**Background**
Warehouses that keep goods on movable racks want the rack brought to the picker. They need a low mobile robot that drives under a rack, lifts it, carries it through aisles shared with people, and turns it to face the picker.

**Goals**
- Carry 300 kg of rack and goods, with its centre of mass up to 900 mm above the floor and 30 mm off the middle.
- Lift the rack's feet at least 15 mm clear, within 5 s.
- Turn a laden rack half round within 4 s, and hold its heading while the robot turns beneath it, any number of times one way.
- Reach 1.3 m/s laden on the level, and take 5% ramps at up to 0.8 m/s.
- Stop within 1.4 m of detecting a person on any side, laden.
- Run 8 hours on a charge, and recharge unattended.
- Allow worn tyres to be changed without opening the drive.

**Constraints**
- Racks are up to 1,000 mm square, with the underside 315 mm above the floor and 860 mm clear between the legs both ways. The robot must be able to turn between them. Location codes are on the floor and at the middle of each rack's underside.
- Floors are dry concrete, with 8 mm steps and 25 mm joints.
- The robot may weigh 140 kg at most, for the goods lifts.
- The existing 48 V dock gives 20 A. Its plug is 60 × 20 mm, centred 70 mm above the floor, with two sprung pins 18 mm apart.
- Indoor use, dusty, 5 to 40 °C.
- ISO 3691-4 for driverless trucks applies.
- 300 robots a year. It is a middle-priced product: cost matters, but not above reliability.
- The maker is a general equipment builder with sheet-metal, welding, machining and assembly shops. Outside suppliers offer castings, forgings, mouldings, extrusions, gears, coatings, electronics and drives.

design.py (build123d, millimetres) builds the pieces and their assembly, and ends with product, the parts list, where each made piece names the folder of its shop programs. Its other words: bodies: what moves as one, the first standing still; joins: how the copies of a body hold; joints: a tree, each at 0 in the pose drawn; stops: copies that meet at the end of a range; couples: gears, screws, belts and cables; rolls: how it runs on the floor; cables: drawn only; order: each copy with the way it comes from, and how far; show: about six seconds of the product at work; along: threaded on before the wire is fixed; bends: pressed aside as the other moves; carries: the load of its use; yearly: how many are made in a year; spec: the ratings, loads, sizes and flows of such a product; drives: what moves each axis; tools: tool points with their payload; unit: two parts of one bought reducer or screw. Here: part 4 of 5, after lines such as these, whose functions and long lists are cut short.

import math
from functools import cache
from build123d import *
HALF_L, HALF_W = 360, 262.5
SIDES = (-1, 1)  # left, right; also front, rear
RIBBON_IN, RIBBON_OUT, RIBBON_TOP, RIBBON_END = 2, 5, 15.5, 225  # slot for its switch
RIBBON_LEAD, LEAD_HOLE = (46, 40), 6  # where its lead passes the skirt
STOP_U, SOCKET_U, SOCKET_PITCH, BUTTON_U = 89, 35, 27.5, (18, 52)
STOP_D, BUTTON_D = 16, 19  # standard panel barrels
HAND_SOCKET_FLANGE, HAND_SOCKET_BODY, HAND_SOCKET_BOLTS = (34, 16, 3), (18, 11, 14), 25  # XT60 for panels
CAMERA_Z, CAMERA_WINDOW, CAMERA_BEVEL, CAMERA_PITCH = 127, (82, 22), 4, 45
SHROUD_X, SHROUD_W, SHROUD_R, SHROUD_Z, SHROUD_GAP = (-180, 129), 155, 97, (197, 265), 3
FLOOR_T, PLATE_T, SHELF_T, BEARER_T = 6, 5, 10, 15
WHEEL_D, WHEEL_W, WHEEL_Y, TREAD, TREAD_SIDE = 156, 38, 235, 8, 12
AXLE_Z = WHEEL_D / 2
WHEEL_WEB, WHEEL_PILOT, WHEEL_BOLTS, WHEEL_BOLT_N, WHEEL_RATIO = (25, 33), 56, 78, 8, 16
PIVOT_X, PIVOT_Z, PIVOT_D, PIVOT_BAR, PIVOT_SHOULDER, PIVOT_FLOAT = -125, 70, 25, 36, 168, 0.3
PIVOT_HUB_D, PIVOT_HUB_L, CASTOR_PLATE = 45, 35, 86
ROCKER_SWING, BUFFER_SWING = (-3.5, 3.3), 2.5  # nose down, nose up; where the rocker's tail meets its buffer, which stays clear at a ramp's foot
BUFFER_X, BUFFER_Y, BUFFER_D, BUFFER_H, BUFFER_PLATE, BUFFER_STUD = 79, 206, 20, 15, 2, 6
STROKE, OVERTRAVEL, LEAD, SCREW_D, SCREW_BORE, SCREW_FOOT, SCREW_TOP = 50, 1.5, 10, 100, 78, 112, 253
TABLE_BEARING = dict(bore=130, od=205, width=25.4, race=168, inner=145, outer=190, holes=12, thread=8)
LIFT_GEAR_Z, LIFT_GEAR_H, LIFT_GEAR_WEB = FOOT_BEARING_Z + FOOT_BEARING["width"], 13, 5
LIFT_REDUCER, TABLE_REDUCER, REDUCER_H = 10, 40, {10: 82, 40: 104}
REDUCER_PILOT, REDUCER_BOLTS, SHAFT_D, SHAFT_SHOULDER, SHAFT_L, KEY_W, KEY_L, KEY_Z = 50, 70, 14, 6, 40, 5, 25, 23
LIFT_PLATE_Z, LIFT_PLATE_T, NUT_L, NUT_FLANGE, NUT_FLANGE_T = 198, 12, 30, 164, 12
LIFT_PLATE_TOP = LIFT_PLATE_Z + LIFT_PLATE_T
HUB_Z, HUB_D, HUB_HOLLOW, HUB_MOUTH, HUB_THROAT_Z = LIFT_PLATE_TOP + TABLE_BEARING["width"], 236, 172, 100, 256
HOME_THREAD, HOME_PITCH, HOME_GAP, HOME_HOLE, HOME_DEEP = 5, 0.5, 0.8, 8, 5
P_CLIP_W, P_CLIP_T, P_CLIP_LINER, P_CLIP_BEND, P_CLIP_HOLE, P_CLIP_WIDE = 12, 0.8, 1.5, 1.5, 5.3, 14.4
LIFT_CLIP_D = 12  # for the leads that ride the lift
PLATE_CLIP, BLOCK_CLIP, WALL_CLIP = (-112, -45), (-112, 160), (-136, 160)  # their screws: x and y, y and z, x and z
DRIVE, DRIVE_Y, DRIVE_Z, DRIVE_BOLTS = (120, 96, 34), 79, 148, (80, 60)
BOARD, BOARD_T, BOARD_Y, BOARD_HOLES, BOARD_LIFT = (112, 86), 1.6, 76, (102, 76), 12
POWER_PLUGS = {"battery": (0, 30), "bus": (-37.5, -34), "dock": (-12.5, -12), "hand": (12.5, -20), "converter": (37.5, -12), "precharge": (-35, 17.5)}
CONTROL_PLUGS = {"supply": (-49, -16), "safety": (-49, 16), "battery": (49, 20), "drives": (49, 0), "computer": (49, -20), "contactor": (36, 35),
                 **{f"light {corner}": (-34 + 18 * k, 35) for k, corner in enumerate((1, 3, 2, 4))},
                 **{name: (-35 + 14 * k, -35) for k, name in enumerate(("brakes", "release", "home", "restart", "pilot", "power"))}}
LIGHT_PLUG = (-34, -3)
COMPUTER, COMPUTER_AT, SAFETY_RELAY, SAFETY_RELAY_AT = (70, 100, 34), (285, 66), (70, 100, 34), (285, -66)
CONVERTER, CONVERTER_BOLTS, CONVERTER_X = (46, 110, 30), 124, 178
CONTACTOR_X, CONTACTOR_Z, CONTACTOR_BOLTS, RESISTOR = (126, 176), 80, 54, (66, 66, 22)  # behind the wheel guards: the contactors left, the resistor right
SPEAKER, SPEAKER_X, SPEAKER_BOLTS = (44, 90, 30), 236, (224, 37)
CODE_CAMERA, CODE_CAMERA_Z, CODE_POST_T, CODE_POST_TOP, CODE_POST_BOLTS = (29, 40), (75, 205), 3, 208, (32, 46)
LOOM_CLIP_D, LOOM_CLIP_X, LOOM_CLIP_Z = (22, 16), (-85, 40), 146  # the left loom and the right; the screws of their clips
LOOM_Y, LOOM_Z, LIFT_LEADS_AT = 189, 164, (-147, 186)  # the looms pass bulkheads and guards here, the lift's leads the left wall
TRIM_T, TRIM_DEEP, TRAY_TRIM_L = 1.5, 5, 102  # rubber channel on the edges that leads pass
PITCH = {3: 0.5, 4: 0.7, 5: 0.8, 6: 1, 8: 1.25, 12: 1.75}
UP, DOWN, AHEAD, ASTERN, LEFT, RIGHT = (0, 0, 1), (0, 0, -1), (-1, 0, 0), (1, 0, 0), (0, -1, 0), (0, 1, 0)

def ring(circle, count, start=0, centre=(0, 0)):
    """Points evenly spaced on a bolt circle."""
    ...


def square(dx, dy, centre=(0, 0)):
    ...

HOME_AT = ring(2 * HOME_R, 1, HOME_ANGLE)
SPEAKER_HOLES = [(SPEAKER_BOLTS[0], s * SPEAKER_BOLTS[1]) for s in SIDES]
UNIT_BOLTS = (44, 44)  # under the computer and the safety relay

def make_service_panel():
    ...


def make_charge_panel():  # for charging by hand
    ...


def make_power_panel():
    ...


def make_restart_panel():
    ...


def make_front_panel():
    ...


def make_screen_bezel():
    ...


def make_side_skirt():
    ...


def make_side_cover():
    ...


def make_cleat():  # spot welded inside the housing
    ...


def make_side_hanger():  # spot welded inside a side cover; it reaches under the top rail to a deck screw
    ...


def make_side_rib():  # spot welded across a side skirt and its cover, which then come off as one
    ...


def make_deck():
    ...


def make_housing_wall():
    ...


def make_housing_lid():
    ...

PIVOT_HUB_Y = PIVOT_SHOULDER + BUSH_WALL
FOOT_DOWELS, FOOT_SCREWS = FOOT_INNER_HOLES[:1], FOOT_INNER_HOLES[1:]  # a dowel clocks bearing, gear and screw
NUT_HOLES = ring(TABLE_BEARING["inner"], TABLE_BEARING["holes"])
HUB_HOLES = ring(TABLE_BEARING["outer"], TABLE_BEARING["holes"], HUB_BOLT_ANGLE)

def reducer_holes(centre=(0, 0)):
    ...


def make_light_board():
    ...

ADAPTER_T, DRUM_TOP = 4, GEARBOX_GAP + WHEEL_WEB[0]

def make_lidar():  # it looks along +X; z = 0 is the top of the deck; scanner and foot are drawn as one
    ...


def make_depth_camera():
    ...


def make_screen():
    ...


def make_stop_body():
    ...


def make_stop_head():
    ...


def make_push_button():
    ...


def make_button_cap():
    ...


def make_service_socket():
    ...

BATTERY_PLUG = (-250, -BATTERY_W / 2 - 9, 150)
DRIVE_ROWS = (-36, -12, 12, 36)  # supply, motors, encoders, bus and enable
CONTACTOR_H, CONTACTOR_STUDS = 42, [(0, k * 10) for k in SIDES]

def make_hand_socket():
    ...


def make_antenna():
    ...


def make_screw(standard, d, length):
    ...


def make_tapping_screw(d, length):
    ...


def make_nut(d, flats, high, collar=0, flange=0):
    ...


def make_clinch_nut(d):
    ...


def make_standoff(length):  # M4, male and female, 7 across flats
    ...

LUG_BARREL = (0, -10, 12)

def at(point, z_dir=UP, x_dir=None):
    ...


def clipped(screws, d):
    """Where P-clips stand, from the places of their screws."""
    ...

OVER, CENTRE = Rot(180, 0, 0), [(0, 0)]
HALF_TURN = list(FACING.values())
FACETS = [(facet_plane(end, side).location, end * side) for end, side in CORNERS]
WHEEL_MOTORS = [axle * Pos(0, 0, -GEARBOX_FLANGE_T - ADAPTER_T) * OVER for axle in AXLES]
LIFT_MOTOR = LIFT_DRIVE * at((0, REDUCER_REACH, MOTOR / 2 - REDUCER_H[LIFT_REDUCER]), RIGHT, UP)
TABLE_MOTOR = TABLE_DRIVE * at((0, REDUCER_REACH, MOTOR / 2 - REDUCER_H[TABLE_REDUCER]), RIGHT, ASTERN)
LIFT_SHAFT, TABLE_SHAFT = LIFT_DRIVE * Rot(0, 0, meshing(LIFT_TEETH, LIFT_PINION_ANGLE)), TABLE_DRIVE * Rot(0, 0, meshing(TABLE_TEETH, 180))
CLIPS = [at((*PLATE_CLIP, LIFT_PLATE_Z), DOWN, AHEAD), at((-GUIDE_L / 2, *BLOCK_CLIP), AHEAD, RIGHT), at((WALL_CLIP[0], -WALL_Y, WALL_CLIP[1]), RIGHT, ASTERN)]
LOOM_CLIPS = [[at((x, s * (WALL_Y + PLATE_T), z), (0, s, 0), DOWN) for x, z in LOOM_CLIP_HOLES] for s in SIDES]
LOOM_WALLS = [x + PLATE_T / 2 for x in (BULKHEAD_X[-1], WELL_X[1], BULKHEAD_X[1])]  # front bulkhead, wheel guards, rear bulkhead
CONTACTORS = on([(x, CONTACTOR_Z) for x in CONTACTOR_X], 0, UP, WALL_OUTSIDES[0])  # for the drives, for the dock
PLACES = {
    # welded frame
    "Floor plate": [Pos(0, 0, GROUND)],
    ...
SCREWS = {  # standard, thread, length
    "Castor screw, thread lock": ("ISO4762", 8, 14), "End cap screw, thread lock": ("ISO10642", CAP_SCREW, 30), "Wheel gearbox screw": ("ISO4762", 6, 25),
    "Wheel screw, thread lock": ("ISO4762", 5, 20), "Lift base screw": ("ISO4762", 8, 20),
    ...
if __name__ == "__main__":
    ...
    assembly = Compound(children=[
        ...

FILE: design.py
        *[place * make_nut(4, 7, 4.6, flange=10) for place in PLACES["Cover nut"]],  # Cover nut
        *[place * make_light_board() for place in PLACES["Light board"]],  # Light board
        *[place * make_tapping_screw(2.9, 8) for place in PLACES["Light board screw"]],  # Light board screw
        *[place * make_service_panel() for place in PLACES["Service panel"]],  # Service panel
        *[place * make_charge_panel() for place in PLACES["Charge panel"]],  # Charge panel
        *[place * make_power_panel() for place in PLACES["Power panel"]],  # Power panel
        *[place * make_restart_panel() for place in PLACES["Restart panel"]],  # Restart panel
        *[place * make_tapping_screw(2.9, 8) for place in PLACES["Button panel screw"]],  # Button panel screw
        *[place * make_stop_body() for place in PLACES["Emergency stop button"]],  # Emergency stop button
        *[place * make_stop_head() for place in PLACES["Emergency stop head"]],  # Emergency stop head
        *[place * make_nut(STOP_D, 19, 2.5) for place in PLACES["Stop button nut"]],  # Stop button nut
        *[place * make_push_button() for place in PLACES["Push button"]],  # Push button
        *[place * make_button_cap() for place in PLACES["Push button cap"]],  # Push button cap
        *[place * make_nut(BUTTON_D, 22, 3) for place in PLACES["Push button nut"]],  # Push button nut
        *[place * make_service_socket() for place in PLACES["Service socket"]],  # Service socket
        *[place * make_screw(*SCREWS["Service socket screw"]) for place in PLACES["Service socket screw"]],  # Service socket screw
        *[place * make_hand_socket() for place in PLACES["Hand charge socket"]],  # Hand charge socket
        *[place * make_screw(*SCREWS["Hand charge socket screw"]) for place in PLACES["Hand charge socket screw"]],  # Hand charge socket screw
        *[place * make_nut(3, 5.5, 2.4, collar=1.6) for place in PLACES["Hand charge socket nut"]],  # Hand charge socket nut
        *[place * make_screw(*SCREWS["Panel pin, thread lock"]) for place in PLACES["Panel pin, thread lock"]],  # Panel pin, thread lock
        *[place * make_depth_camera() for place in PLACES["Depth camera"]],  # Depth camera
        *[place * make_screw(*SCREWS["Depth camera screw"]) for place in PLACES["Depth camera screw"]],  # Depth camera screw
        *[place * make_front_panel() for place in PLACES["Front panel"]],  # Front panel
        *[place * make_antenna() for place in PLACES["Antenna"]],  # Antenna
        *[place * make_standoff(20) for place in PLACES["Front standoff"]],  # Front standoff
        *[place * make_screen_bezel() for place in PLACES["Screen bezel"]],  # Screen bezel
        *[place * make_screen() for place in PLACES["Screen"]],  # Screen
        *[place * make_standoff(15) for place in PLACES["Rear standoff"]],  # Rear standoff
        *[place * make_tapping_screw(3.9, 16) for place in PLACES["Bezel screw"]],  # Bezel screw
        *[place * make_screw(*SCREWS["End panel screw"]) for place in PLACES["End panel screw"]],  # End panel screw
        *[place * make_side_skirt() for place in PLACES["Side skirt"]],  # Side skirt
        *[place * make_side_cover() for place in PLACES["Side cover"]],  # Side cover
        *[place * make_side_rib() for place in PLACES["Side rib"]],  # Side rib
        *[place * make_side_hanger() for place in PLACES["Side hanger"]],  # Side hanger
        *[place * make_clinch_nut(4) for place in PLACES["Side hanger clinch nut"]],  # Side hanger clinch nut
        *[place * make_screw(*SCREWS["Side skirt screw, thread lock"]) for place in PLACES["Side skirt screw, thread lock"]],  # Side skirt screw, thread lock
        *[place * make_deck() for place in PLACES["Deck"]],  # Deck
        *[place * make_screw(*SCREWS["Deck screw"]) for place in PLACES["Deck screw"]],  # Deck screw
        *[place * make_screw(*SCREWS["Side deck screw"]) for place in PLACES["Side deck screw"]],  # Side deck screw
        *[place * make_housing_wall() for place in PLACES["Housing wall"]],  # Housing wall
        *[place * make_housing_lid() for place in PLACES["Housing lid"]],  # Housing lid
        *[place * make_cleat() for place in PLACES["Cleat"]],  # Cleat
        *[place * make_clinch_nut(4) for place in PLACES["Housing clinch nut"]],  # Housing clinch nut
        *[place * make_screw(*SCREWS["Housing screw"]) for place in PLACES["Housing screw"]],  # Housing screw
        *[place * make_lidar() for place in PLACES["Lidar"]],  # Lidar
        *[place * make_screw(*SCREWS["Lidar screw"]) for place in PLACES["Lidar screw"]],  # Lidar screw
    ])


# ================================================================ product
def copies(*names):
    return [f"{name}-{k + 1}" for name in names for k in range(len(PLACES[name]))]


def share(k, parts, *names):
    """The k-th of so many equal shares of these pieces' copies: one side's, or one corner's."""
    return [copy for name in names for n in [len(PLACES[name]) // parts] for copy in copies(name)[k * n:(k + 1) * n]]


def made(name, material, finish, **more):
    return {name: {"folder": name.lower().replace(" ", "_"), "material": material, "finish": finish, **more}}


def bought(name, what, finish, material, grams, threads=(), **more):
    return {name: {"bought": what, "finish": finish, "material": material, "grams": grams, **({"threads": list(threads)} if threads else {}), **more}}


def tapped(points, d, z0, z1, plane=Plane.XY, pitch=None, male=False):
    return [{"male": male, "d": d, "pitch": pitch or PITCH[d], "from": list(plane.from_local_coords((*p, z0))), "to": list(plane.from_local_coords((*p, z1)))} for p in points]


def stud(d, z0, z1, pitch=None):
    return tapped(CENTRE, d, z0, z1, pitch=pitch, male=True)


def standoff(name, length):
    return bought(name, f"male-female hexagon standoff M4 x {length} + 8, 7 across flats, steel", "zinc steel", "mild steel", round(0.32 * length), stud(4, 0, -8) + tapped(CENTRE, 4, length, length - 9))


def p_clip(name, kind, d, band, liner):
    what = f"{kind} {d} mm, band {P_CLIP_W} wide, rubber-lined steel, M5"
    return {**bought(name, what, "zinc steel", "zinc steel", band), **bought(f"{name} liner", what, "black rubber", "rubber", liner, flexible=True)}


def rubber(name, what, grams):
    return bought(name, what, "black rubber", "rubber", grams, flexible=True)


def gearmotor(name, what, case, output, stator, rotor, case_threads, output_threads):
    return {**bought(f"{name} gearbox", what, "aluminium", "steel and aluminium", case, case_threads), **bought(f"{name} gearbox output", what, "bright steel", "steel", output, output_threads),
            **bought(f"{name} motor stator", what, BLACK, "steel and copper", stator), **bought(f"{name} motor rotor", what, "bright steel", "steel", rotor),
            **bought(f"{name} brake", what, BLACK, "steel", 280), **bought(f"{name} encoder", what, "black plastic", "PA6-GF30", 90)}


WHITE, GREY, BLACK, CHARCOAL, CYAN = "#f4f5f7 paint", "#8d9096 paint", "#161617 paint", "#303032 paint", "#19dcee plastic"
WHITE_PLASTIC, STEEL, SHEET_STEEL, ALLOY, GEAR_STEEL = "#f4f5f7 plastic", "mild steel S235", "steel DC01", "aluminium 6061-T6", "alloy steel 42CrMo4"
SHEET_ALLOY, FREE_STEEL, TOUGH_STEEL = "aluminium 5052-H32", "free-cutting steel 11SMnPb30", "structural steel S355"
FRAME = ["Floor plate", "Bulkhead", "Lift bearer", "Bay wall", "Front plate", "Rear plate", "Battery ledge", "Rear shelf", "Side wall", "Skirt lug", "Wheel guard"]
PANELS = ["Service panel", "Charge panel", "Power panel", "Restart panel"]
WHEEL_UNIT = "wheel gearmotor: servo motor 48 V 400 W 1.27 N m 3000 rpm, planetary gearbox 16:1, spring brake 24 V 1 N m, safety encoder with a second output"
ANGLE_UNIT = "right-angle gearmotor: servo motor 48 V 200 W 0.64 N m 3000 rpm, bevel and planetary gearbox {}:1, spring brake 24 V {} N m, encoder"
FOOT_UNIT = "bolted crossed roller bearing 80 x 165 x 22, sealed, inner ring counterbored, static 50.9 kN"
TABLE_UNIT = "bolted crossed roller bearing 130 x 205 x 25.4, sealed, both rings tapped, static 76 kN"
SCREW_UNIT = "hollow ball screw 100 x 10, bore 78, with flanged nut and wiper, as sold for the lifts of mobile robots, foot and flange drilled to order"
CASTOR_UNIT = "twin-wheel swivel castor 63 mm, polyurethane, 150 kg, plate 66 x 66"
STOP_UNIT = "emergency stop button 16 mm, head 30, twist release, 2 NC, 24 V 3 A"
BUTTON_UNIT = "lit push button 19 mm, 24 V 3 A"
BUFFER_UNIT = "rubber stop buffer 20 x 15, 55 Shore A, 120 N/mm, on a steel plate with stud M6 x 6"
BUSH_STRIP = "mild steel strip with sintered bronze and PTFE lining"

PIECES = {
    **{name: entry for piece in FRAME for name, entry in made(piece, STEEL, BLACK).items()},
    **made("Left top rail", STEEL, BLACK),
    **made("Right top rail", STEEL, BLACK),
    **made("Bezel lug", STEEL, BLACK),
    **made("Pivot axle", TOUGH_STEEL, BLACK),
    **made("Rocker", TOUGH_STEEL, BLACK),
    **made("Pivot hub", TOUGH_STEEL, BLACK),
    **made("Castor plate", STEEL, BLACK),
    **made("Pivot cap", FREE_STEEL, "zinc steel"),
    **made("End cap", FREE_STEEL, "zinc steel"),
    **made("Wheel hub", ALLOY, CHARCOAL),
    **made("Tyre", "TPU", "#a5621f plastic"),
    **made("Lift base", STEEL, "zinc steel"),
    **made("Lift gear", GEAR_STEEL, "blackened steel"),
    **made("Lift pinion", GEAR_STEEL, "blackened steel"),
    **made("Table pinion", GEAR_STEEL, "blackened steel"),
    **made("Ring gear", GEAR_STEEL, "blackened steel"),
    **made("Guide post", GEAR_STEEL, "bright steel"),
    **made("Guide block", ALLOY, "aluminium"),
    **made("Lift plate", ALLOY, "aluminium", threads=tapped(HOME_AT, HOME_THREAD, 0, LIFT_PLATE_T, pitch=HOME_PITCH)),
    **made("Table hub", ALLOY, CHARCOAL),
    **made("Guard sleeve", ALLOY, "black anodised aluminium"),
    **made("Table", ALLOY, "#3c3c3e paint"),
    **made("Grip pad", "rubber NBR", "#2b2b2c rubber"),
    **made("Shroud wall", SHEET_STEEL, BLACK),
    **made("Shroud lid", SHEET_STEEL, BLACK),
    **made("Housing wall", SHEET_STEEL, CHARCOAL),
    **made("Housing lid", SHEET_STEEL, CHARCOAL),
    **made("Deck", SHEET_ALLOY, BLACK),
    **made("Front skirt", SHEET_STEEL, GREY),
    **made("Rear skirt", SHEET_STEEL, GREY),
    **made("Side skirt", SHEET_STEEL, GREY),
    **made("Side cover", SHEET_STEEL, WHITE),
    **made("Side hanger", SHEET_STEEL, WHITE),
    **made("Side rib", SHEET_STEEL, WHITE),
    **made("Cleat", SHEET_STEEL, CHARCOAL),
    **{name: entry for piece in PANELS for name, entry in made(piece, SHEET_STEEL, "#d9dbde paint").items()},
    **made("Stop corner cover", "ABS", WHITE_PLASTIC),
    **made("Lidar corner cover", "ABS", WHITE_PLASTIC),
    **made("Front panel", "ABS", WHITE_PLASTIC),
    **made("Screen bezel", "ABS", WHITE_PLASTIC),
    **made("Stop corner lens", "PC", CYAN),
    **made("Lidar corner lens", "PC", CYAN),
    **made("Contact edge", "rubber EPDM", "#2b2b2c rubber"),
    **made("Charge funnel", "PA6-GF30", "black plastic"),
    **made("Charge contact", "brass C360", "silver", threads=stud(6, -2, -20)),
    **made("Camera post", SHEET_ALLOY, BLACK),
    **made("Electronics tray", SHEET_ALLOY, "aluminium"),
    **made("Power board", "FR4", "green plastic"),
    **made("Controller board", "FR4", "green plastic"),
    **made("Light board", "FR4", "white plastic"),

    **gearmotor("Wheel", WHEEL_UNIT, 1250, 750, 850, 330, (), tapped(ring(WHEEL_BOLTS, WHEEL_BOLT_N), 5, DRUM_TOP, DRUM_TOP - 14)),
    **gearmotor("Lift", ANGLE_UNIT.format(LIFT_REDUCER, 1.5), 1150, 180, 600, 230, tapped(reducer_holes(), 5, 0, -12), tapped(CENTRE, 5, SHAFT_L, SHAFT_L - 16)),
    **gearmotor("Table", ANGLE_UNIT.format(TABLE_REDUCER, 0.5), 1400, 220, 600, 230, tapped(reducer_holes(), 5, 0, -12), tapped(CENTRE, 5, SHAFT_L, SHAFT_L - 16)),
    **bought("Foot bearing outer ring", FOOT_UNIT, "bright steel", "bearing steel 100Cr6", 1400),
    **bought("Foot bearing inner ring", FOOT_UNIT, "bright steel", "bearing steel 100Cr6", 1200),
    **bought("Table bearing outer ring", TABLE_UNIT, "bright steel", "bearing steel 100Cr6", 1750, tapped(HUB_HOLES, 8, TABLE_BEARING["width"], 0)),
    **bought("Table bearing inner ring", TABLE_UNIT, "bright steel", "bearing steel 100Cr6", 1650, tapped(NUT_HOLES, 8, 0, TABLE_BEARING["width"])),
    **bought("Ball screw", SCREW_UNIT, "blackened steel", "hardened steel", 2300, tapped(FOOT_SCREWS, 5, 0, 9.4)),
    **bought("Ball nut", SCREW_UNIT, "bright steel", "hardened steel", 2300),
    **bought("Castor top", CASTOR_UNIT, "zinc steel", "mild steel", 280),
    **bought("Castor fork", CASTOR_UNIT, "zinc steel", "mild steel", 350),
    **bought("Castor wheels", CASTOR_UNIT, "#222222 plastic", "polyurethane on steel", 320),
    **bought("Battery", "lithium iron phosphate battery 51.2 V 21 Ah, 40 A, 80 A for 10 s, with protection board, thermistors, CAN, wake input for a dry contact, lockable 63 A breaker as isolator, and a second outlet fused at 30 A", "#2d3f66 paint", "cells in a steel case", 10500),
    **bought("Servo drive", "dual-axis servo drive 48 V, 2 x 12 A, 30 A peak, CAN, brake outputs, limit inputs, braking chopper, safe torque off", BLACK, "aluminium", 520, tapped(square(*DRIVE_BOLTS), 4, 0, 8)),
    **bought("Converter", "DC-DC converter 48 V to 24 V 6 A and 12 V 4 A", "aluminium", "aluminium", 280),
    **bought("Contactor", "sealed DC contactor 72 V 100 A, coil 24 V with suppressor, mirror contact", "black plastic", "PA6-GF30", 190),
    **bought("Braking resistor", "braking resistor 5 ohm 100 W in a finned aluminium case", "aluminium", "aluminium", 150),
    **bought("Safety relay", "configurable two-channel safety relay 24 V with safe speed monitor for two encoders, for stop buttons, contact edges and switched scanner fields, with timed outputs 6 A, contactor monitoring and CAN", "yellow plastic", "PA6", 280, tapped(square(*UNIT_BOLTS), 3, 0, 7)),
    **bought("Computer", "fanless navigation computer 12 V 20 W, with Ethernet switch, USB, CAN and Wi-Fi", CHARCOAL, "aluminium", 380, tapped(square(*UNIT_BOLTS), 3, 0, 7)),
    **bought("Speaker", "boxed speaker 8 ohm 5 W", "black plastic", "ABS", 90, tapped(SPEAKER_HOLES, 6, 0, 12)),
    **bought("Lidar", "2D safety lidar scanner 270 degrees, 24 V 4 W, Ethernet, with eight protective fields switched by three pairs of inputs, on two OSSD outputs", "#0c0c0d plastic", "PC", 170),
    **bought("Depth camera", "stereo depth camera, USB 3, 5 V 3 W", "#0c0c0d plastic", "aluminium", 75, tapped([(s * CAMERA_PITCH / 2, 0) for s in SIDES], 3, 0, 6)),
    **bought("Code camera", "code reading camera with ring light, USB 3, 5 V 3 W", BLACK, "aluminium", 85, tapped([(k * 10, -20) for k in SIDES], 3, 0, -6, Plane.YZ.offset(CODE_CAMERA[0] / 2))),
    **bought("Screen", "touch screen module 5 inch, 12 V 2 W, serial", "#10151c plastic", "glass", 120),
    **bought("Antenna", "adhesive Wi-Fi antenna 2.4 and 5 GHz", "black plastic", "FR4", 3),
    **bought("Emergency stop button", STOP_UNIT, "black plastic", "PA6", 14, stud(STOP_D, 0, -12, 1)),
    **bought("Emergency stop head", STOP_UNIT, "#e0202c plastic", "PC", 6),
    **bought("Push button", BUTTON_UNIT, "stainless steel", "stainless steel 304", 20, stud(BUTTON_D, 0, -16, 1)),
    **bought("Push button cap", BUTTON_UNIT, CYAN, "PC", 1),
    **bought("Service socket", "panel socket RJ45 with lead", "black plastic", "PVC", 14, tapped([(k * SOCKET_PITCH / 2, 0) for k in SIDES], 3, 0, -6)),
    **bought("Hand charge socket", "panel socket XT60I, two poles and a pilot contact, female, keyed, 30 A", "black plastic", "PA6", 7),
    **bought("Ribbon switch", "ribbon switch for contact edges, 24 V, with 8k2 end resistor", "yellow plastic", "TPE", 35),
    **bought("Limit sensor", "inductive proximity sensor M8 x 1, 24 V PNP, 2 mm on all metals", "nickel", "brass", 12, stud(8, 0, -30, 1)),
    **bought("Home sensor", "inductive proximity sensor M5 x 0.5, 24 V PNP, 1.5 mm", "nickel", "brass", 4, stud(HOME_THREAD, 0, -30, HOME_PITCH)),

    **bought("Pivot bush", "flanged composite bush 25 x 28 x 16.5, flange 35", "tin-plated steel", BUSH_STRIP, 19.4),
    **bought("Guide bush", "wrapped composite bush 25 x 28 x 20", "tin-plated steel", BUSH_STRIP, 18.7),
    **p_clip("Cable clip", "P-clip", LIFT_CLIP_D, 5.9, 1.3),
    **p_clip("Left loom clip", "cable clamp DIN 3016,", LOOM_CLIP_D[0], 8.6, 2.3), **p_clip("Right loom clip", "cable clamp DIN 3016,", LOOM_CLIP_D[1], 7, 1.7),
    **rubber("Loom grommet", "push-in rubber grommet for a 35 mm hole, bore 28, 5 mm panel", 5.5),
    **rubber("Lift lead grommet", "push-in rubber grommet for a 25 mm hole, bore 19, 5 mm panel", 3.3),
    **rubber("Window trim", "rubber edge trim, U channel for 5 mm plate, cut to 270", 9),
    **rubber("Tray trim", f"rubber edge trim, U channel for 3 mm sheet, cut to {TRAY_TRIM_L}", 2.8),
    **rubber("Terminal boot", "rubber terminal boot, straight, for a stud of 9 and a lead of 7", 1.1),
    **rubber("Rocker buffer", BUFFER_UNIT, 4.9),
    **bought("Rocker buffer plate", BUFFER_UNIT, "zinc steel", "zinc steel", 6, stud(BUFFER_STUD, 0, -FLOOR_T)),
    **bought("Pinion key", "parallel key DIN6885 A 5 x 5 x 25, steel C45", "bright steel", "steel C45", 4.7),
    **bought("Pinion washer", "shaft end washer for M5, 20 x 4, hardened", "blackened steel", "steel C45", 9),
    **bought("Cover stud", "weld stud M4 x 10, ISO 13918 PT, steel 4.8, copper plated", "copper plated steel", STEEL, 0.9, stud(4, 2, 10)),
    **bought("Cover nut", "serrated flange nut M4, class 8, zinc plated", "zinc steel", "steel, class 8", 1.5, tapped(CENTRE, 4, 0, 4.6)),
    **bought("Stop button nut", "thin panel nut M16x1, hexagon 19, 2.5 thick, brass", "nickel", "brass", 2.6, tapped(CENTRE, STOP_D, 0, 2.5, pitch=1)),
    **bought("Push button nut", "thin panel nut M19x1, hexagon 22, 3 thick, brass", "nickel", "brass", 3.8, tapped(CENTRE, BUTTON_D, 0, 3, pitch=1)),
    **bought("Tray grommet", "nylon snap bushing for a 20 mm hole, bore 17, 3 mm panel", "black plastic", "PA6", 1, flexible=True),
    **bought("Cable lug", "tubular cable lug M6, 6 mm2, bent 90 degrees", "tin", "copper, tinned", 3),
    **standoff("Shroud standoff", SHROUD_Z[1] - LIFT_PLATE_TOP), **standoff("Front standoff", 20), **standoff("Rear standoff", 15),
    **{name: {"bought": what} for name, what in {
        "Lift base dowel": "ISO2338 8x20", "Table dowel": "ISO2338 6x16", "Lift gear dowel": "ISO2338 5x16", "Limit sensor nut": "ISO4035 M8x1", "Home sensor nut": "ISO4035 M5x0.5",
        "Hand charge socket nut": "ISO10511 M3", "Contact nut": "ISO4032 M6", "Contact washer": "ISO7089 M6", "Board standoff": "STANDOFF M3x12",
        "Skirt clinch nut": "CLINCH M5", "Housing clinch nut": "CLINCH M4", "Side hanger clinch nut": "CLINCH M4",
        "Light board screw": "TAPPING 2.9x8", "Button panel screw": "TAPPING 2.9x8", "Bezel screw": "TAPPING 3.9x16"}.items()},
    **{name: {"bought": f"{standard} M{d}x{length}"} for name, (standard, d, length) in SCREWS.items()},
}
PIECES["Table screw, thread lock"]["finish"] = PIECES["Deck screw"]["finish"] = PIECES["Side deck screw"]["finish"] = PIECES["Lidar screw"]["finish"] = "blackened steel"
PIECES["Side skirt screw, thread lock"]["finish"], PIECES["End panel screw"]["finish"] = GREY, "zinc steel"

# ---------------------------------------------------------------- what moves as one, and on what
HANDS, CASTOR_NAMES = ("left", "right"), ("front left castor", "front right castor", "rear left castor", "rear right castor")
COVERS = ["Stop corner cover-1", "Lidar corner cover-1", "Lidar corner cover-2", "Stop corner cover-2"]
LENSES = [name.replace("cover", "lens") for name in COVERS]
SKIRTS = ["Front skirt-1", "Rear skirt-1"]
LIFT_ENDS = [-OVERTRAVEL, STROKE + OVERTRAVEL]  # the hard stops; the controller works from 0 to STROKE
BODIES, JOINTS = {"frame": ["Floor plate-1"]}, []


def hinge(name, on_body, place, parts, **more):
    """A body, and the hinge about the place's Z on which it turns."""
    BODIES[name] = parts
    JOINTS.append({"name": name, "type": "hinge", "on": on_body, "moves": name, "at": list(place.position), "axis": list(Plane(place).z_dir), **more})


for k, (hand, s) in enumerate(zip(HANDS, SIDES)):
    hinge(f"{hand} rocker", "frame", at((PIVOT_X, s * (PIVOT_HUB_Y + PIVOT_HUB_L / 2), PIVOT_Z), RIGHT), [
        *share(k, 2, "Rocker", "Pivot hub", "Castor plate", "Pivot bush", "Wheel gearbox", "Wheel motor stator", "Wheel brake", "Wheel encoder", "Wheel gearbox screw"),
        *share(k, 4, "Castor top", "Castor screw, thread lock")], range=list(ROCKER_SWING), holds_by="load")
    hinge(f"{hand} wheel", f"{hand} rocker", at((0, s * WHEEL_Y, AXLE_Z), RIGHT), share(k, 2, "Wheel gearbox output", "Wheel hub", "Tyre", "Wheel screw, thread lock"))
    hinge(f"{hand} wheel rotor", f"{hand} rocker", at(WHEEL_MOTORS[k].position, RIGHT), share(k, 2, "Wheel motor rotor"))
for k, name in enumerate(CASTOR_NAMES):
    hinge(name, f"{HANDS[k]} rocker" if "front" in name else "frame", PLACES["Castor fork"][k], share(k, 4, "Castor fork"))
    hinge(f"{name} wheels", name, PLACES["Castor wheels"][k], share(k, 4, "Castor wheels"))
BODIES["lift"] = [*copies("Ball nut", "Ball nut screw", "Lift plate", "Guide block", "Guide bush", "Guide block screw", "Table bearing inner ring", "Table gearbox",
                          "Table motor stator", "Table brake", "Table encoder", "Home sensor", "Home sensor nut", "Shroud standoff", "Shroud wall", "Shroud lid", "Shroud screw"),
                  *share(1, 2, "Gearbox screw"), *[copy for k in (0, 1) for copy in share(k, 3, "Cable clip", "Cable clip liner", "Cable clip screw, thread lock")]]
JOINTS.append({"name": "lift", "type": "slide", "on": "frame", "moves": "lift", "at": [0, 0, LIFT_PLATE_Z], "axis": UP, "range": LIFT_ENDS})
hinge("lift screw", "frame", Pos(0, 0, LIFT_GEAR_Z), copies("Ball screw", "Foot bearing inner ring", "Lift gear", "Lift gear dowel", "Lift gear screw"))
hinge("lift pinion", "frame", LIFT_SHAFT, copies("Lift gearbox output", "Lift pinion") + share(0, 2, "Pinion key", "Pinion washer", "Pinion screw, thread lock"))
hinge("lift rotor", "frame", LIFT_MOTOR, copies("Lift motor rotor"))
hinge("table", "lift", Pos(0, 0, HUB_Z), copies("Table bearing outer ring", "Ring gear", "Ring gear screw", "Table hub", "Guard sleeve", "Table hub screw", "Table dowel", "Table", "Table screw, thread lock", "Grip pad"))
hinge("table pinion", "lift", TABLE_SHAFT, copies("Table gearbox output", "Table pinion") + share(1, 2, "Pinion key", "Pinion washer", "Pinion screw, thread lock"))
hinge("table rotor", "lift", TABLE_MOTOR, copies("Table motor rotor"))


def joined(kind, firsts, seconds):
    """Each of the firsts to its equal share of the seconds."""
    return [[firsts[k * len(firsts) // len(seconds)], second, kind] for k, second in enumerate(seconds)]


RAILS = copies("Left top rail", "Right top rail")
JOINS = [
    # the frame and the rockers are MAG welded in jigs
    *joined("weld", ["Floor plate-1"], copies("Bulkhead", "Lift bearer", "Bay wall", "Front plate", "Rear plate", "Side wall", "Skirt lug", "Wheel guard")),
    *[join for wall in copies("Side wall") for join in joined("weld", [wall], copies("Bulkhead", "Lift bearer", "Rear shelf", "Pivot axle"))],
    *joined("weld", ["Bulkhead-1"], copies("Bay wall", "Battery ledge")),
    *joined("weld", ["Front plate-1"], copies("Bay wall")),
    *joined("weld", copies("Bay wall"), copies("Battery ledge")),
    *joined("weld", ["Rear shelf-1"], ["Bulkhead-2", "Rear plate-1"]),
    *joined("weld", copies("Side wall"), copies("Wheel guard")),
    *[join for piece in ("Side wall", "Wheel guard", "Bezel lug") for join in joined("weld", RAILS, copies(piece))],
    *[join for rail in RAILS for join in joined("weld", [rail], copies("Bulkhead", "Front plate", "Rear plate"))],
    *[join for piece in ("Pivot hub", "Castor plate") for join in joined("weld", copies("Rocker"), copies(piece))],
    # TIG on the lids, spot welds on cleats, hangers and ribs, stud welds in the skirts
    ["Shroud wall-1", "Shroud lid-1", "weld"], ["Housing wall-1", "Housing lid-1", "weld"],
    *joined("weld", copies("Side cover"), copies("Side hanger")),
    *[join for piece in ("Side cover", "Side skirt") for join in joined("weld", copies(piece), copies("Side rib"))],
    *joined("weld", copies("Housing wall"), copies("Cleat")),
    *joined("weld", SKIRTS, copies("Cover stud")),
    *joined("press", SKIRTS, copies("Skirt clinch nut")),
    *joined("press", copies("Side hanger"), copies("Side hanger clinch nut")),
    *joined("press", copies("Cleat"), copies("Housing clinch nut")),
    *joined("press", copies("Electronics tray"), copies("Board standoff")),
    *joined("press", copies("Pivot hub"), copies("Pivot bush")),
    *[join for k in (0, 1) for join in joined("press", share(k, 2, "Guide block"), copies("Guide bush")[k::2])],
    ["Lift gear-1", "Lift gear dowel-1", "press"],
    *joined("press", ["Lift bearer-2"], copies("Lift base dowel")),
    *joined("press", copies("Table hub"), copies("Table dowel")),
    *joined("snap", copies("Electronics tray"), copies("Tray grommet")),
    *joined("snap", ["Bulkhead-1", "Bulkhead-1", *copies("Wheel guard"), "Bulkhead-2", "Bulkhead-2"], copies("Loom grommet")),
    ["Side wall-1", "Lift lead grommet-1", "snap"],
    *joined("press", copies("Contactor"), copies("Terminal boot")),
    *joined("glue", copies("Rocker buffer plate"), copies("Rocker buffer")),  # vulcanised, as bought
    *joined("glue", copies("Side wall"), copies("Window trim")),  # contact adhesive
    *joined("glue", copies("Electronics tray"), copies("Tray trim")),
    *joined("overmould", copies("Wheel hub"), copies("Tyre")),
    *joined("glue", copies("Table"), copies("Grip pad")),
    ["Table hub-1", "Guard sleeve-1", "glue"],  # retaining compound
    *joined("glue", SKIRTS, copies("Contact edge")),
    *joined("glue", copies("Contact edge"), copies("Ribbon switch")),
    *joined("glue", COVERS, LENSES),
    *joined("glue", copies("Front panel"), copies("Antenna")),
    ["Screen bezel-1", "Screen-1", "glue"],  # by adhesive tape round its glass
]

# ---------------------------------------------------------------- order of assembly
def put(names, way=None, travel=40, **more):
    names = copies(names) if isinstance(names, str) else names
    return {"put": names, **({"from": list(way), "travel": travel} if way else {}), **more}


def module(name, steps, way=None, travel=40, **more):
    """Built on the bench, then fitted as one."""
    return [{"group": name, "steps": steps}, put([f"@{name}"], way, travel, **more)]


def unit(name):
    return [f"{name} {part}" for part in ("gearbox", "gearbox output", "motor stator", "motor rotor", "brake", "encoder")]


def wheel_module(k):
    out, inward = (0, SIDES[k], 0), (0, -SIDES[k], 0)

    def mine(*names):
        return share(k, 2, *names)

    return [*module(f"{HANDS[k]} wheel module", [
        put(mine("Rocker")), put(mine("Pivot hub"), inward, 20), put(mine("Castor plate"), DOWN, 20), put(mine("Pivot bush")[:1], inward, 20), put(mine("Pivot bush")[1:], out, 30),
        put(mine(*unit("Wheel")), inward, 65), put(mine("Wheel gearbox screw"), inward, 35)], out, 230),
        put(mine("Pivot cap"), out, 15), put(share(k, 6, "End cap screw, thread lock"), out, 40),
        *module(f"{HANDS[k]} road wheel", [put(mine("Wheel hub")), put(mine("Tyre"), in_place="poured")], out, 45), put(mine("Wheel screw, thread lock"), out, 30)]


def guide_module(k):
    bushes = copies("Guide bush")[k::2]
    return module(f"{HANDS[k]} guide", [put(share(k, 2, "Guide block")), put(bushes[:2], UP, 25), put(bushes[2:], DOWN, 25)], DOWN, 20)


def clip_steps(k):
    return [put(share(k, 3, *names), Plane(CLIPS[k]).z_dir, 15) for names in (["Cable clip", "Cable clip liner"], ["Cable clip screw, thread lock"])]


def loom_steps(k):
    out, clip = (0, SIDES[k], 0), f"{HANDS[k].capitalize()} loom clip"
    return [put(share(k, 2, "Window trim"), out, 15), *[put(share(n, 2, clip, f"{clip} liner"), out, 15) for n in range(2)], put(share(k, 2, "Loom clip screw, thread lock"), out, 15)]


def pinion_steps(k, name):
    keyway = Plane(PLACES["Pinion key"][k]).z_dir
    return [put(share(k, 2, "Pinion key"), keyway, 6), put(f"{name} pinion", UP, 45), put(share(k, 2, "Pinion washer"), UP, 10), put(share(k, 2, "Pinion screw, thread lock"), UP, 25)]


def corner_module(k):
    out = Plane(FACETS[k][0]).z_dir
    fittings = {0: [put("Service socket", -out, 20), put("Service socket screw", out, 15)],
                1: [put("Hand charge socket", out, 20), put("Hand charge socket screw", out, 15), put("Hand charge socket nut", -out, 20)]}.get(k, [])
    stops = [n for n, corner in enumerate((0, 3)) if corner == k]
    buttons = [n for n, corner in enumerate((2, 3, 3)) if corner == k]
    return [*module(f"corner {k + 1}", [
        put([COVERS[k]]), put([LENSES[k]], -out, 20), put(share(k, 4, "Light board"), -out, 20), put(share(k, 4, "Light board screw"), -out, 15),
        *(module(f"button panel {k + 1}", [put(PANELS[k]), *fittings], -out, 20) if fittings else [put(PANELS[k], -out, 20)]),
        put(share(k, 4, "Button panel screw"), -out, 15),
        *[step for n in stops for step in (put(share(n, 2, "Emergency stop button", "Emergency stop head"), out, 50), put(share(n, 2, "Stop button nut"), -out, 40))],
        *[step for n in buttons for step in (put(share(n, 3, "Push button", "Push button cap"), out, 50), put(share(n, 3, "Push button nut"), -out, 42))]], -out, 15),
        put(share(k, 4, "Cover nut"), -out, 15)]


def end_module(k):
    out, corners = (SIDES[k], 0, 0), (2 * k, 2 * k + 1)
    return [*module(f"{('front', 'rear')[k]} end", [
        put([SKIRTS[k]]), *[put(share(n, 4, "Cover stud"), -Plane(FACETS[n][0]).z_dir, 15) for n in corners], put(share(k, 2, "Skirt clinch nut"), UP, 8),
        *module(f"contact edge {k + 1}", [put(share(k, 2, "Contact edge")), put(share(k, 2, "Ribbon switch"), DOWN, 20)], out, 200),
        *[step for n in corners for step in corner_module(n)]], out, 200),
        put(share(k, 2, "Skirt screw"), DOWN, 20)]


def cleat_module(name, n, nut, way):
    """The nut is pressed into a cleat or hanger before that is welded on."""
    return module(f"{name.lower()} {n + 1}", [put([copies(name)[n]]), put([nut], Plane(PLACES[name][n]).z_dir, 8)], way, 30)


def side_module(k):
    out, inward = (0, SIDES[k], 0), (0, -SIDES[k], 0)
    hangers = [step for n in (2 * k, 2 * k + 1) for step in cleat_module("Side hanger", n, copies("Side hanger clinch nut")[n], inward)]
    return [*module(f"{HANDS[k]} side panel", [put(share(k, 2, "Side cover")), put(share(k, 2, "Side rib"), inward, 20), put(share(k, 2, "Side skirt"), out, 20), *hangers], out, 60),
            put(share(k, 2, "Side skirt screw, thread lock"), out, 15)]


CARRIAGE = [
    put(copies("Ball screw", "Ball nut")), put("Lift plate", UP, 60), put(copies("Table bearing inner ring", "Table bearing outer ring"), UP, 50), put("Ball nut screw", DOWN, 45),
    *guide_module(0), *guide_module(1), put("Guide block screw", UP, 35),  # tightened once the blocks have run over the posts
    put(copies(*unit("Table")), DOWN, 50), put(share(1, 2, "Gearbox screw"), UP, 30), *pinion_steps(1, "Table"),
    put("Home sensor", DOWN, 25), put("Home sensor nut", DOWN, 25), put("Shroud standoff", UP, 15), *clip_steps(0), *clip_steps(1)]
HUB = [put("Table hub"), put("Guard sleeve", DOWN, 30), put("Table dowel", UP, 15), put("Ring gear", DOWN, 10), put("Ring gear screw", UP, 45)]
LIFT_UNIT = [
    put("Lift base"), put(copies("Foot bearing outer ring", "Foot bearing inner ring"), UP, 10), put("Foot bearing screw", UP, 35),
    put(copies(*unit("Lift")), DOWN, 50), put(share(0, 2, "Gearbox screw"), UP, 30),
    *module("lift gear", [put("Lift gear"), put("Lift gear dowel", UP, 15)], UP, 15), *pinion_steps(0, "Lift"),
    put("Guide post", UP, 10), put("Guide post screw", DOWN, 40), *module("carriage", CARRIAGE, UP, 170), put("Lift gear screw", DOWN, 50),
    put("End cap", UP, 10), put(copies("End cap screw, thread lock")[2:], UP, 40)]
TRAY = [
    put("Electronics tray"), put("Board standoff", AHEAD, 20), put(copies("Tray grommet")[:3], ASTERN, 10), put(copies("Tray grommet")[3:], UP, 10),
    put(["Tray trim-1"], LEFT, 10), put(["Tray trim-2"], RIGHT, 10), put("Servo drive", AHEAD, 20), put("Servo drive screw", ASTERN, 20),
    put(copies("Power board", "Controller board"), ASTERN, 20), put("Board screw", ASTERN, 15), put(copies("Safety relay", "Computer"), UP, 20), put("Tray unit screw", DOWN, 15)]
CHARGE_PORT = [
    put("Charge funnel"), put("Charge contact", ASTERN, 50), put(share(0, 2, "Contact nut"), AHEAD, 25), put("Contact washer", AHEAD, 20),
    put("Cable lug", AHEAD, 20), put(share(1, 2, "Contact nut"), AHEAD, 25)]
# Leads are plugged in while their sockets lie open: motors, code cameras and charge contacts get theirs on the bench, the looms go on with
# their grommets and clips, and all of them end at plugs on the tray. The harness has no steps of its own
ORDER = [
    put("Floor plate"), *[put(name, UP, 30) for name in FRAME[1:]], put("Pivot axle", RIGHT, 420), put(RAILS, UP, 30), put("Bezel lug", DOWN, 20), put("Lift base dowel", UP, 20),
    put("Loom grommet", AHEAD, 15), put("Lift lead grommet", LEFT, 15), *[put(share(k, 2, "Rocker buffer plate", "Rocker buffer"), UP, 10) for k in range(2)],
    put("Speaker", UP, 190), put("Speaker screw, nylon patch", DOWN, 20),
    *module("code cameras", [put("Camera post"), put("Code camera", AHEAD, 20), put("Code camera screw", ASTERN, 15)], UP, 190),
    put("Converter", UP, 190), put("Floor screw, thread lock", UP, 20), put("Contactor", LEFT, 110), put("Braking resistor", RIGHT, 110),
    *[put(share(k, 2, "Wall screw, thread lock"), (0, SIDES[k], 0), 20) for k in range(2)], put("Terminal boot", LEFT, 15), *loom_steps(0), *loom_steps(1), *clip_steps(2),
    put("Limit sensor", RIGHT, 40), put(share(0, 2, "Limit sensor nut"), RIGHT, 25), put(share(1, 2, "Limit sensor nut"), LEFT, 25),
    *wheel_module(0), *wheel_module(1),
    *[put(share(k, 4, "Castor top", "Castor fork", "Castor wheels"), DOWN, 70) for k in range(4)], put("Castor screw, thread lock", DOWN, 70),
    *module("lift unit", LIFT_UNIT, UP, 200), put("Lift base screw", UP, 90), *module("hub", HUB, UP, 70), put("Table hub screw", UP, 55),
    *module("shroud", [put("Shroud wall"), put("Shroud lid", UP, 10)], UP, 80), put("Shroud screw", UP, 15),
    *module("charge port", CHARGE_PORT, ASTERN, 50), put("Charge funnel screw", ASTERN, 35),
    *module("tray", TRAY, UP, 130), put("Tray screw, thread lock", UP, 20),
    put("Depth camera", AHEAD, 20), put("Depth camera screw", ASTERN, 20), put("Battery", UP, 190), put("Battery screw, thread lock", UP, 20),
    put("Front standoff", AHEAD, 15), put("Rear standoff", ASTERN, 15),
    *end_module(0), *end_module(1),
    *module("front panel", [put("Front panel"), put("Antenna", ASTERN, 10)], AHEAD, 30), put(share(0, 2, "End panel screw"), AHEAD, 25),
    *module("screen", [put("Screen bezel"), put("Screen", Plane(PLACES["Screen"][0]).z_dir * -1, 20)], ASTERN, 80), put(share(1, 2, "End panel screw"), ASTERN, 25),
    put("Bezel screw", AHEAD, 20),
    put("Panel pin, thread lock", UP, 20), put("Lidar", UP, 60), put("Lidar screw", UP, 20), *side_module(0), *side_module(1),
    *module("deck", [put("Housing wall"), put("Housing lid", UP, 10), *[step for n, nut in enumerate(copies("Housing clinch nut")) for step in cleat_module("Cleat", n, nut, DOWN)],
                     put("Deck", DOWN, 10), put("Housing screw", DOWN, 15)], UP, 80),
    put(copies("Deck screw", "Side deck screw"), UP, 15),
    *module("table", [put("Table"), put("Grip pad", UP, 10)], UP, 20), put("Table screw, thread lock", UP, 30),
]

# ---------------------------------------------------------------- harness
def port(place, point, way=UP):
    """Where a cable leaves a piece: a plane whose Z is its way out."""
    return Plane(place * at(point, way))


def on_board(name, plugs, plug, pin=0):
    return port(PLACES[name][0], (plugs[plug][0] + pin, plugs[plug][1], BOARD_T))


def power(plug, pin=0):
    return on_board("Power board", POWER_PLUGS, plug, pin)


def control(plug, pin=0):
    return on_board("Controller board", CONTROL_PLUGS, plug, pin)


def drive(k, row, outward, level, out=7):
    """A plug at the outer or inner end of one of a drive's four rows."""
    way = -SIDES[k] * outward
    return port(PLACES["Servo drive"][k], (25 * way, DRIVE_ROWS[row] + 4 * level, DRIVE[2] + out), (way, 0, 0))


def on_unit(name, size, column, row):
    return port(PLACES[name][0], (-23 + 14 * column, (-44, -24, 24, 44)[row], size[2]))


def computer(column, row):
    return on_unit("Computer", COMPUTER, column, row)


def relay(column, row):
    return on_unit("Safety relay", SAFETY_RELAY, column, row)


def converter(x, y):
    return port(PLACES["Converter"][0], (x, y, CONVERTER[2]))


def contactor(k, pole):
    """Its upper and its lower stud; or, for pole 0, the leads of coil and mirror contact."""
    return port(CONTACTORS[k], (*CONTACTOR_STUDS[pole > 0], CONTACTOR_H + 9) if pole else (0, 20, 24), UP if pole else RIGHT)


def resistor():
    return port(PLACES["Braking resistor"][0], (0, RESISTOR[1] / 2 - 12, RESISTOR[2] / 2), RIGHT)


def behind(name, k, depth, at_xy=(0, 0)):
    return port(PLACES[name][k], (*at_xy, -depth), DOWN)


def battery(column, row):
    return port(Pos(*BATTERY_PLUG), (11 * column, -9, 9 * row), LEFT)


def motor_plug(name, k, way, beside=0):
    """The face of a motor's or encoder's plug that looks that way."""
    centre, size = ((37, beside, 14), (14, 24, 18)) if "brake" in name else ((37, beside, 8), (14, 20, 12))
    return port(PLACES[name][k], [c + w * s / 2 for c, w, s in zip(centre, way, size)], way)


def lug(k):
    return port(PLACES["Cable lug"][k], LUG_BARREL)


def ribbon(k):
    return port(HALF_TURN[k], (HALF_L + RIBBON_IN, *RIBBON_LEAD), AHEAD)


def clip_axes(screws, d):
    return [(clip * Pos(0, 0, d / 2 + P_CLIP_LINER + P_CLIP_T)).position for clip in clipped(screws, d)]


CLIP_AXES = clip_axes(CLIPS, LIFT_CLIP_D)
LOOP_Z = WALL_CLIP[1] - 7  # the loop hangs below this, ahead of the lift base and over the pivot axle; its leg on the carriage ends half a stroke lower
SEATS = [  # where each lead lies in the left loom and in the right: outward and up from its middle
    {"plus": (4, -6), "minus": (-3, -6.5), "outlet": (-6, 1), "CAN": (0.5, -1.5), "service": (6.5, 0), "edge": (8.5, -3.5), "stop": (7.5, 4.5), "light": (2.5, 3),
     "table motor": (-1.5, 7), "table encoder": (4, 7.5), "home": (-6, 7)},
    {"hand": (-3, -2.5), "pilot": (0, -6.5), "fields": (4, -3), "lidar": (4.5, 2.5), "camera": (-4.5, 3), "light": (1, 5.5), "left antenna": (-2.5, 6), "right antenna": (0, 1.5)}]


def loom(k, seat, ahead, astern):
    """A lead's corners in a loom: through the front bulkhead's grommet (unless ahead is 0), both clips and the wheel guard's grommet, and straight on so far beyond."""
    s, (outward, up), (first, second) = SIDES[k], SEATS[k][seat], clip_axes(LOOM_CLIPS[k], LOOM_CLIP_D[k])
    front = [(LOOM_WALLS[0] + x, s * LOOM_Y, LOOM_Z) for x in (-ahead, P_CLIP_W)] if ahead else []
    rear = [(LOOM_WALLS[1] + x, s * LOOM_Y, LOOM_Z) for x in (-P_CLIP_W, astern)]
    clips = [first - (P_CLIP_W + 10 * (not ahead), 0), second + (P_CLIP_W, 0)]
    return [Vector(point) + (0, s * outward, up) for point in (*front, *clips, *rear)]


def lift_loop(dx, dy, out_z):
    """A lead that rides the lift: along under its plate, down through the guide block's clip, a free loop, and up through the wall's clip."""
    plate, guide, wall = CLIP_AXES
    return [(guide.X + dx, guide.Y + dy, plate.Z - dy), (guide.X + dx, guide.Y + dy, LOOP_Z - STROKE / 2),
            "frame", (wall.X - dx, wall.Y + dy, LOOP_Z), (wall.X - dx, wall.Y + dy, out_z)]


def lead(d, finish, *route):
    """A cable from port to port by its corners, bent to three diameters. A number is the straight length at a port,
    and a body's name starts the run that lies on that body; between two runs the cable hangs free."""
    runs = [("frame", [])]
    for k, item in enumerate(route):
        if isinstance(item, str):
            runs.append((item, []))
        elif isinstance(item, int):
            end = route[-1] if k == len(route) - 2 else route[k - 1]
            runs[-1][1].append(end.origin + end.z_dir * item)
        else:
            runs[-1][1].append(item.origin if isinstance(item, Plane) else Vector(item))
    through = []
    for body, corners in [run for run in runs if run[1]]:
        ways = [(b - a).normalized() for a, b in zip(corners, corners[1:])]
        marks = [(corners[0], ways[0])]
        for corner, before, after in zip(corners[1:], ways, ways[1:]):
            reach = (3 * d + 1) * math.tan(math.radians(before.get_angle(after)) / 2)
            if reach > 0.5:
                marks += [(corner - before * reach, before), (corner + after * reach, after)]
        marks.append((corners[-1], ways[-1]))
        for k, (point, way) in enumerate(marks):
            if k in (0, len(marks) - 1) or (point - marks[k - 1][0]).length > 1:
                through.append([body, [round(v, 2) for v in point], [round(v, 3) for v in way]])
    return {"d": d, "finish": finish, "through": through}


ORANGE, RED, DARK, GREEN, BLUE, YELLOW, VIOLET = [f"{colour} rubber" for colour in ("#d9701e", "#b3261e", "black", "#2e7d4a", "#2a5caa", "#d8b71c", "#6a4a9c")]
# Rails
#   51.2 V, drives: the battery's main outlet, 40 A, 80 A for 10 s, behind its lockable 63 A breaker; by 10 mm2 through the drive contactor to both servo drives.
#   51.2 V, the rest: the battery's second outlet, 30 A, into the power board. Through F1 (160 mA, time-lag), a guided relay and 100 ohm it precharges the
#     drives' rail for 1 s, and the contactor closes only if the rail has passed 39 V; through F2 (25 A) and the charge contactor it goes to the dock's contacts, 20 A;
#     through F3 (15 A) and an ideal diode to the hand socket, 10 A, whose pins are dead without a charger; through F4 (7.5 A) to the converter.
#   24 V, 6 A: the converter. One lead to the safety relay, and through that to both lidars, the coils of contactor and precharge relay, the drives' logic and the brakes;
#     another to the controller board (3 A fuse, 1.5 A at most), and from there to lights, buttons and the charge contactor's coil.
#   12 V, 4 A: the converter, to the computer, which feeds cameras, screen and speaker by their data cables.
#   5 V, 1 A and 3.3 V: made on the controller board.
# Drivers and inputs
#   Left servo drive: left wheel and table. Right servo drive: right wheel, lift, both limit sensors, and the chopper, which switches
#     the 5 ohm braking resistor in at 60 V, so that a full or disconnected battery need take no braking current.
#     Currents, rated and peak: wheels 10 and 28 A; lift 1.9 and 3.7 A (4800 and 9600 N); table 2 and 4 A (50 and 100 N m).
#     Each axis has an orange cable for motor and brake and a green one for its encoder. CAN joins drives, battery, controller, safety relay and computer.
#   Safety relay, two channels each: both stop buttons, both lidars' 24 V protective outputs, both contact edges, both wheel encoders' second outputs;
#     also the contactor's mirror contact, the precharge relay's feedback contact, the rail's sense and the hand charger's pilot, buffered on the controller board.
#     Stop category 1: the drives ramp down at 1.1 m/s2, or at 0.61 m/s2 from 0.8 m/s or less, then it drops the contactor, safe torque off and the brakes' supply.
#   Protective fields, which the safety relay picks by the measured speed over three pairs of inputs on each lidar: 0.2 m up to 0.3 m/s, 0.7 m up to 0.8 m/s and
#     1.3 m up to 1.5 m/s (0.12 s of response, then the ramps above), each as an empty field and as a laden one that leaves out the rack's legs.
#     On the computer's request it grants a field as narrow as the body, to go under a rack, up to 0.3 m/s, or one that leaves out the dock, up to 0.03 m/s,
#     where the contact edge stops it. Any speed over a field's limit trips the stop.
#   Controller board: home sensor, power, restart and release buttons, four lights, the charge contactor's coil. The release button
#     feeds the two wheel brakes through diodes, past the relay and the drives, so that a stopped robot can be pushed. There is no fan.
#     The power button grounds the battery's wake input, which is live from the cells while both outlets are off; only its lamp takes 24 V.
#     Its leads end in JST plugs, alike only where their pins are alike: supply VH 2, release VH 3, contactor XH 2, restart XH 3, lights XH 4,
#     pilot PH 2, CAN PH 3, battery PH 4, safety relay PH 5, brakes PH 6, home sensor GH 3, power GH 4.
# Plugs and cable ties are not drawn: each cable runs to the face of its socket
CABLES = [
    # battery's plus to the drive contactor, 10 mm2
    lead(7, RED, battery(1, -1), 34, *loom(0, "plus", 7, 3), (111, -200, 150), (121, -250, 122), 23, contactor(0, 1)),
    # drive contactor to the left drive, 10 mm2
    lead(7, RED, contactor(0, -1), 27, (138, -247, 105), (152, -164, 133), 14, drive(0, 0, 1, -1)),
    # battery's minus to the left drive, 10 mm2
    lead(7, DARK, battery(-1, -1), 12, (-244, -160, 148), *loom(0, "minus", 2, 20), 15, drive(0, 0, 1, 1)),
    # supply on to the right drive, 2 x 6 mm2
    lead(9, ORANGE, drive(0, 0, -1, -1), drive(1, 0, -1, -1)),
    # battery's second outlet to the power board, 2 x 6 mm2
    lead(9, ORANGE, battery(1, 1), 20, *loom(0, "outlet", 2, 2), (166, -158, 164), (249, -143, 165), 41, power("battery")),
    # precharge, buffer and clamp of the drives' rail
    lead(7, ORANGE, power("bus"), 27, (251, -93, 142), (212, -1, 184), (162, -6, 155), 11, drive(0, 0, -1, 1)),
    # braking resistor
    lead(6, ORANGE, resistor(), 21, (155, 160, 135), 6, drive(1, 0, 1, 0)),
    # table motor and brake
    lead(6, ORANGE, "lift", motor_plug("Table brake", 0, LEFT), 51, *lift_loop(0, 3, 189), (-140, -179, 193), (-117, -178, 188), *loom(0, "table motor", 0, 23), 53, drive(0, 1, 1, 1)),
    # left wheel motor and brake
    lead(6, ORANGE, "left rocker", motor_plug("Wheel brake", 0, DOWN, 6), 2, "frame", (86, -138, 68), (105, -138, 68), (147, -125, 123), 13, drive(0, 1, 1, -1)),
    # right wheel motor and brake
    lead(6, ORANGE, "right rocker", motor_plug("Wheel brake", 1, DOWN, -6), 2, "frame", (86, 138, 68), (97, 138, 68), 18, drive(1, 1, 1, -1)),
    # lift motor and brake
    lead(6, ORANGE, motor_plug("Lift brake", 0, ASTERN), 16, (126, 31, 141), 18, drive(1, 1, -1, 0)),
    # table encoder
    lead(5, GREEN, "lift", motor_plug("Table encoder", 0, LEFT), 59, *lift_loop(0, -3, 183), (-148, -182, 194), *loom(0, "table encoder", 0, 2), (109, -192, 178), 7, drive(0, 2, 1, 1)),
    # left wheel encoder
    lead(5, GREEN, "left rocker", motor_plug("Wheel encoder", 0, ASTERN, -3), 2, "frame", (90, -100, 80), (100, -100, 80), (152, -124, 145), 9, drive(0, 2, 1, -1)),
    # right wheel encoder
    lead(5, GREEN, "right rocker", motor_plug("Wheel encoder", 1, ASTERN, 3), 2, "frame", (92, 116, 80), (103, 116, 80), 19, drive(1, 2, 1, -1)),
    # lift encoder
    lead(5, GREEN, motor_plug("Lift encoder", 0, ASTERN), 10, (146, 124, 154), 11, drive(1, 2, 1, 1)),
    # left wheel's second encoder output, to the speed monitor
    lead(4, YELLOW, "left rocker", motor_plug("Wheel encoder", 0, ASTERN, 4), 2, "frame", (90, -96, 72), (138, -96, 72), (159, -18, 126), (200, -2, 146), 14, relay(0, 2)),
    # right wheel's second encoder output
    lead(4, YELLOW, "right rocker", motor_plug("Wheel encoder", 1, ASTERN, -4), 2, "frame", (92, 116, 72), (103, 116, 72), (124, 111, 101), (160, 18, 154), 18, relay(1, 2)),
    # dock's plus to its contactor, 6 mm2
    lead(5, RED, power("dock", 3.6), 22, (247, -101, 162), (206, -149, 157), (183, -158, 157), (174, -244, 114), 18, contactor(1, 1)),
    # contactor to charge contact
    lead(5, RED, contactor(1, -1), 18, (181, -244, 94), (181, -158, 133), (232, -138, 128), (258, -14, 136), 24, lug(1)),
    # dock's minus
    lead(5, DARK, power("dock", -3.6), 31, (271, -16, 143), (279, -2, 89), 10, lug(0)),
    # hand charge socket, 2 x 2.5 mm2
    lead(7, ORANGE, behind("Hand charge socket", 0, HAND_SOCKET_BODY[2], (3, 0)), 21, (-216, 168, 161), *loom(1, "hand", 2, 3), (222, 144, 159), 36, power("hand")),
    # converter's feed
    lead(5, ORANGE, power("converter"), 23, (243, -16, 124), (193, 2, 113), 10, converter(-8, -46)),
    # 24 V to the controller
    lead(4, DARK, converter(-8, 46), 8, (192, -1, 116), (232, 1, 134), 22, control("supply")),
    # 24 V to the safety relay
    lead(4, DARK, converter(8, -46), 12, (192, -152, 100), (235, -142, 131), 17, relay(2, 1)),
    # 12 V
    lead(4, DARK, converter(8, 46), 8, (193, 2, 112), (242, 13, 148), 12, computer(0, 0)),
    # CAN, safe torque off and 24 V, drive to drive
    lead(5, VIOLET, drive(0, 3, -1, 1), drive(1, 3, -1, 1)),
    # CAN
    lead(4, VIOLET, control("drives"), 20, (234, 149, 158), 46, drive(1, 3, 1, 0, 3)),
    # stop signal, safe torque off, and 24 V for the drives' logic and brakes
    lead(5, YELLOW, relay(0, 0), 11, (210, -151, 185), 40, drive(0, 3, 1, 0)),
    # CAN
    lead(4, VIOLET, control("computer"), 11, (251, 118, 144), 9, computer(0, 3)),
    # battery's CAN and wake line
    lead(4, VIOLET, battery(-1, 1), 10, *loom(0, "CAN", 21, 27), (183, -158, 172), (234, -142, 172), 20, control("battery")),
    # safety relay's state, restart and the hand charger's pilot
    lead(4, YELLOW, control("safety"), 15, 12, relay(0, 3)),
    # the computer's request for the rack or dock field, CAN
    lead(4, VIOLET, relay(3, 3), 15, 15, computer(3, 0)),
    # front lidar, Ethernet
    lead(5, BLUE, behind("Lidar", 0, 46, (4, 0)), 9, (-232, 188, 146), *loom(1, "lidar", 2, 173), 14, computer(1, 3)),
    # rear lidar, Ethernet
    lead(5, BLUE, behind("Lidar", 1, 46, (4, 0)), 17, (294, -106, 145), 18, computer(1, 0)),
    # front lidar's 24 V, protective outputs and field inputs
    lead(6, YELLOW, behind("Lidar", 0, 46, (-4, 0)), 23, (-190, 195, 149), *loom(1, "fields", 2, 168), 21, relay(1, 3)),
    # rear lidar's 24 V, protective outputs and field inputs
    lead(6, YELLOW, behind("Lidar", 1, 46, (-4, 0)), 24, (275, -170, 142), 23, relay(3, 0)),
    # service socket
    lead(5, BLUE, behind("Service socket", 0, 28), 11, *loom(0, "service", 27, 91), (260, -169, 170), 18, computer(2, 0)),
    # depth camera, USB
    lead(4, DARK, port(PLACES["Depth camera"][0], (-45, 0, 12), AHEAD), 80, *loom(1, "camera", 19, 2), (252, 137, 176), 17, computer(2, 3)),
    # floor camera, USB
    lead(4, DARK, behind("Code camera", 0, CODE_CAMERA[1], (-6, -8)), 12, (9, 22, 132), (65, 29, 95), (214, 1, 150), 13, computer(1, 1)),
    # rack camera, USB
    lead(4, DARK, behind("Code camera", 1, CODE_CAMERA[1], (-6, -8)), 5, (22, -30, 95), (129, -1, 105), (211, 2, 156), 12, computer(0, 1)),
    # screen
    lead(4, DARK, behind("Screen", 0, 13, (30, 14)), 9, 10, computer(1, 2)),
    # front stop button, two channels
    lead(4, YELLOW, behind("Emergency stop button", 0, 28), 6, *loom(0, "stop", 2, 63), (252, -171, 175), 13, relay(1, 0)),
    # rear stop button, two channels
    lead(4, YELLOW, behind("Emergency stop button", 1, 28), 11, 24, relay(2, 3)),
    # corner light
    lead(4, DARK, behind("Light board", 0, 0, LIGHT_PLUG), 13, *loom(0, "light", 20, 25), (155, -171, 176), (215, -144, 194), 22, control("light 1")),
    # corner light
    lead(4, DARK, behind("Light board", 1, 0, LIGHT_PLUG), 12, *loom(1, "light", 21, 2), (119, 190, 174), (210, 146, 181), (236, 93, 175), 16, control("light 2")),
    # corner light
    lead(4, DARK, behind("Light board", 2, 0, LIGHT_PLUG), 14, (278, -112, 144), 17, control("light 3")),
    # corner light
    lead(4, DARK, behind("Light board", 3, 0, LIGHT_PLUG), 10, (270, 117, 165), 12, control("light 4")),
    # drive contactor's coil and mirror contact
    lead(4, YELLOW, contactor(0, 0), 11, (204, -149, 145), 14, relay(1, 1)),
    # precharge relay's coil and feedback contact, and the rail's sense
    lead(4, YELLOW, relay(0, 1), 9, 14, power("precharge")),
    # charge contactor's coil
    lead(3, DARK, contactor(1, 0), 21, (236, -171, 198), 20, control("contactor")),
    # power button
    lead(3, DARK, behind("Push button", 0, 30), 20, 18, control("power")),
    # release button
    lead(3, DARK, behind("Push button", 1, 30), 36, 13, control("release")),
    # restart button
    lead(3, DARK, behind("Push button", 2, 30), 26, 13, control("restart")),
    # release of the left wheel's brake
    lead(3, DARK, "left rocker", motor_plug("Wheel brake", 0, DOWN, -6), 2, "frame", (86, -136, 84), (89, -136, 84), (210, -153, 99), 18, control("brakes", -2.5)),
    # release of the right wheel's brake
    lead(3, DARK, "right rocker", motor_plug("Wheel brake", 1, DOWN, 6), 2, "frame", (86, 136, 84), (89, 136, 84), (213, 152, 100), 19, control("brakes", 2.5)),
    # hand charger's pilot
    lead(3, DARK, behind("Hand charge socket", 0, HAND_SOCKET_BODY[2], (-6, 0)), 12, *loom(1, "pilot", 12, 2), (225, 141, 131), 18, control("pilot")),
    # table's home sensor
    lead(3, DARK, "lift", behind("Home sensor", 0, 36), 13, (-106, 50, 168), (-106, 28, 190), (-102, -20, 190), *lift_loop(-4.4, 0, 176), (-142, -170, 184), *loom(0, "home", 0, 2), (222, -142, 170), 25, control("home")),
    # lower limit sensor
    lead(3, DARK, behind("Limit sensor", 0, 36), 11, (87, 199, 171), 26, drive(1, 3, 1, 1, 11)),
    # upper limit sensor
    lead(3, DARK, behind("Limit sensor", 1, 36), 13, (111, 180, 171), 5, drive(1, 3, 1, -1, 11)),
    # front contact edge
    lead(3, YELLOW, ribbon(0), 10, (-336, -127, 92), *loom(0, "edge", 11, 9), 11, relay(2, 0)),
    # rear contact edge
    lead(3, YELLOW, ribbon(1), 11, (340, 29, 129), 13, relay(3, 2)),
    # speaker
    lead(3, DARK, port(PLACES["Speaker"][0], (SPEAKER_X + SPEAKER[0] / 2, 0, 15.5), ASTERN), 10, (284, 13, 136), 13, computer(2, 1)),
    # antenna
    lead(3, DARK, port(PLACES["Antenna"][0], (0, 0, 1)), 11, (-335, 133, 172), *loom(1, "left antenna", 21, 167), 10, computer(2, 2)),
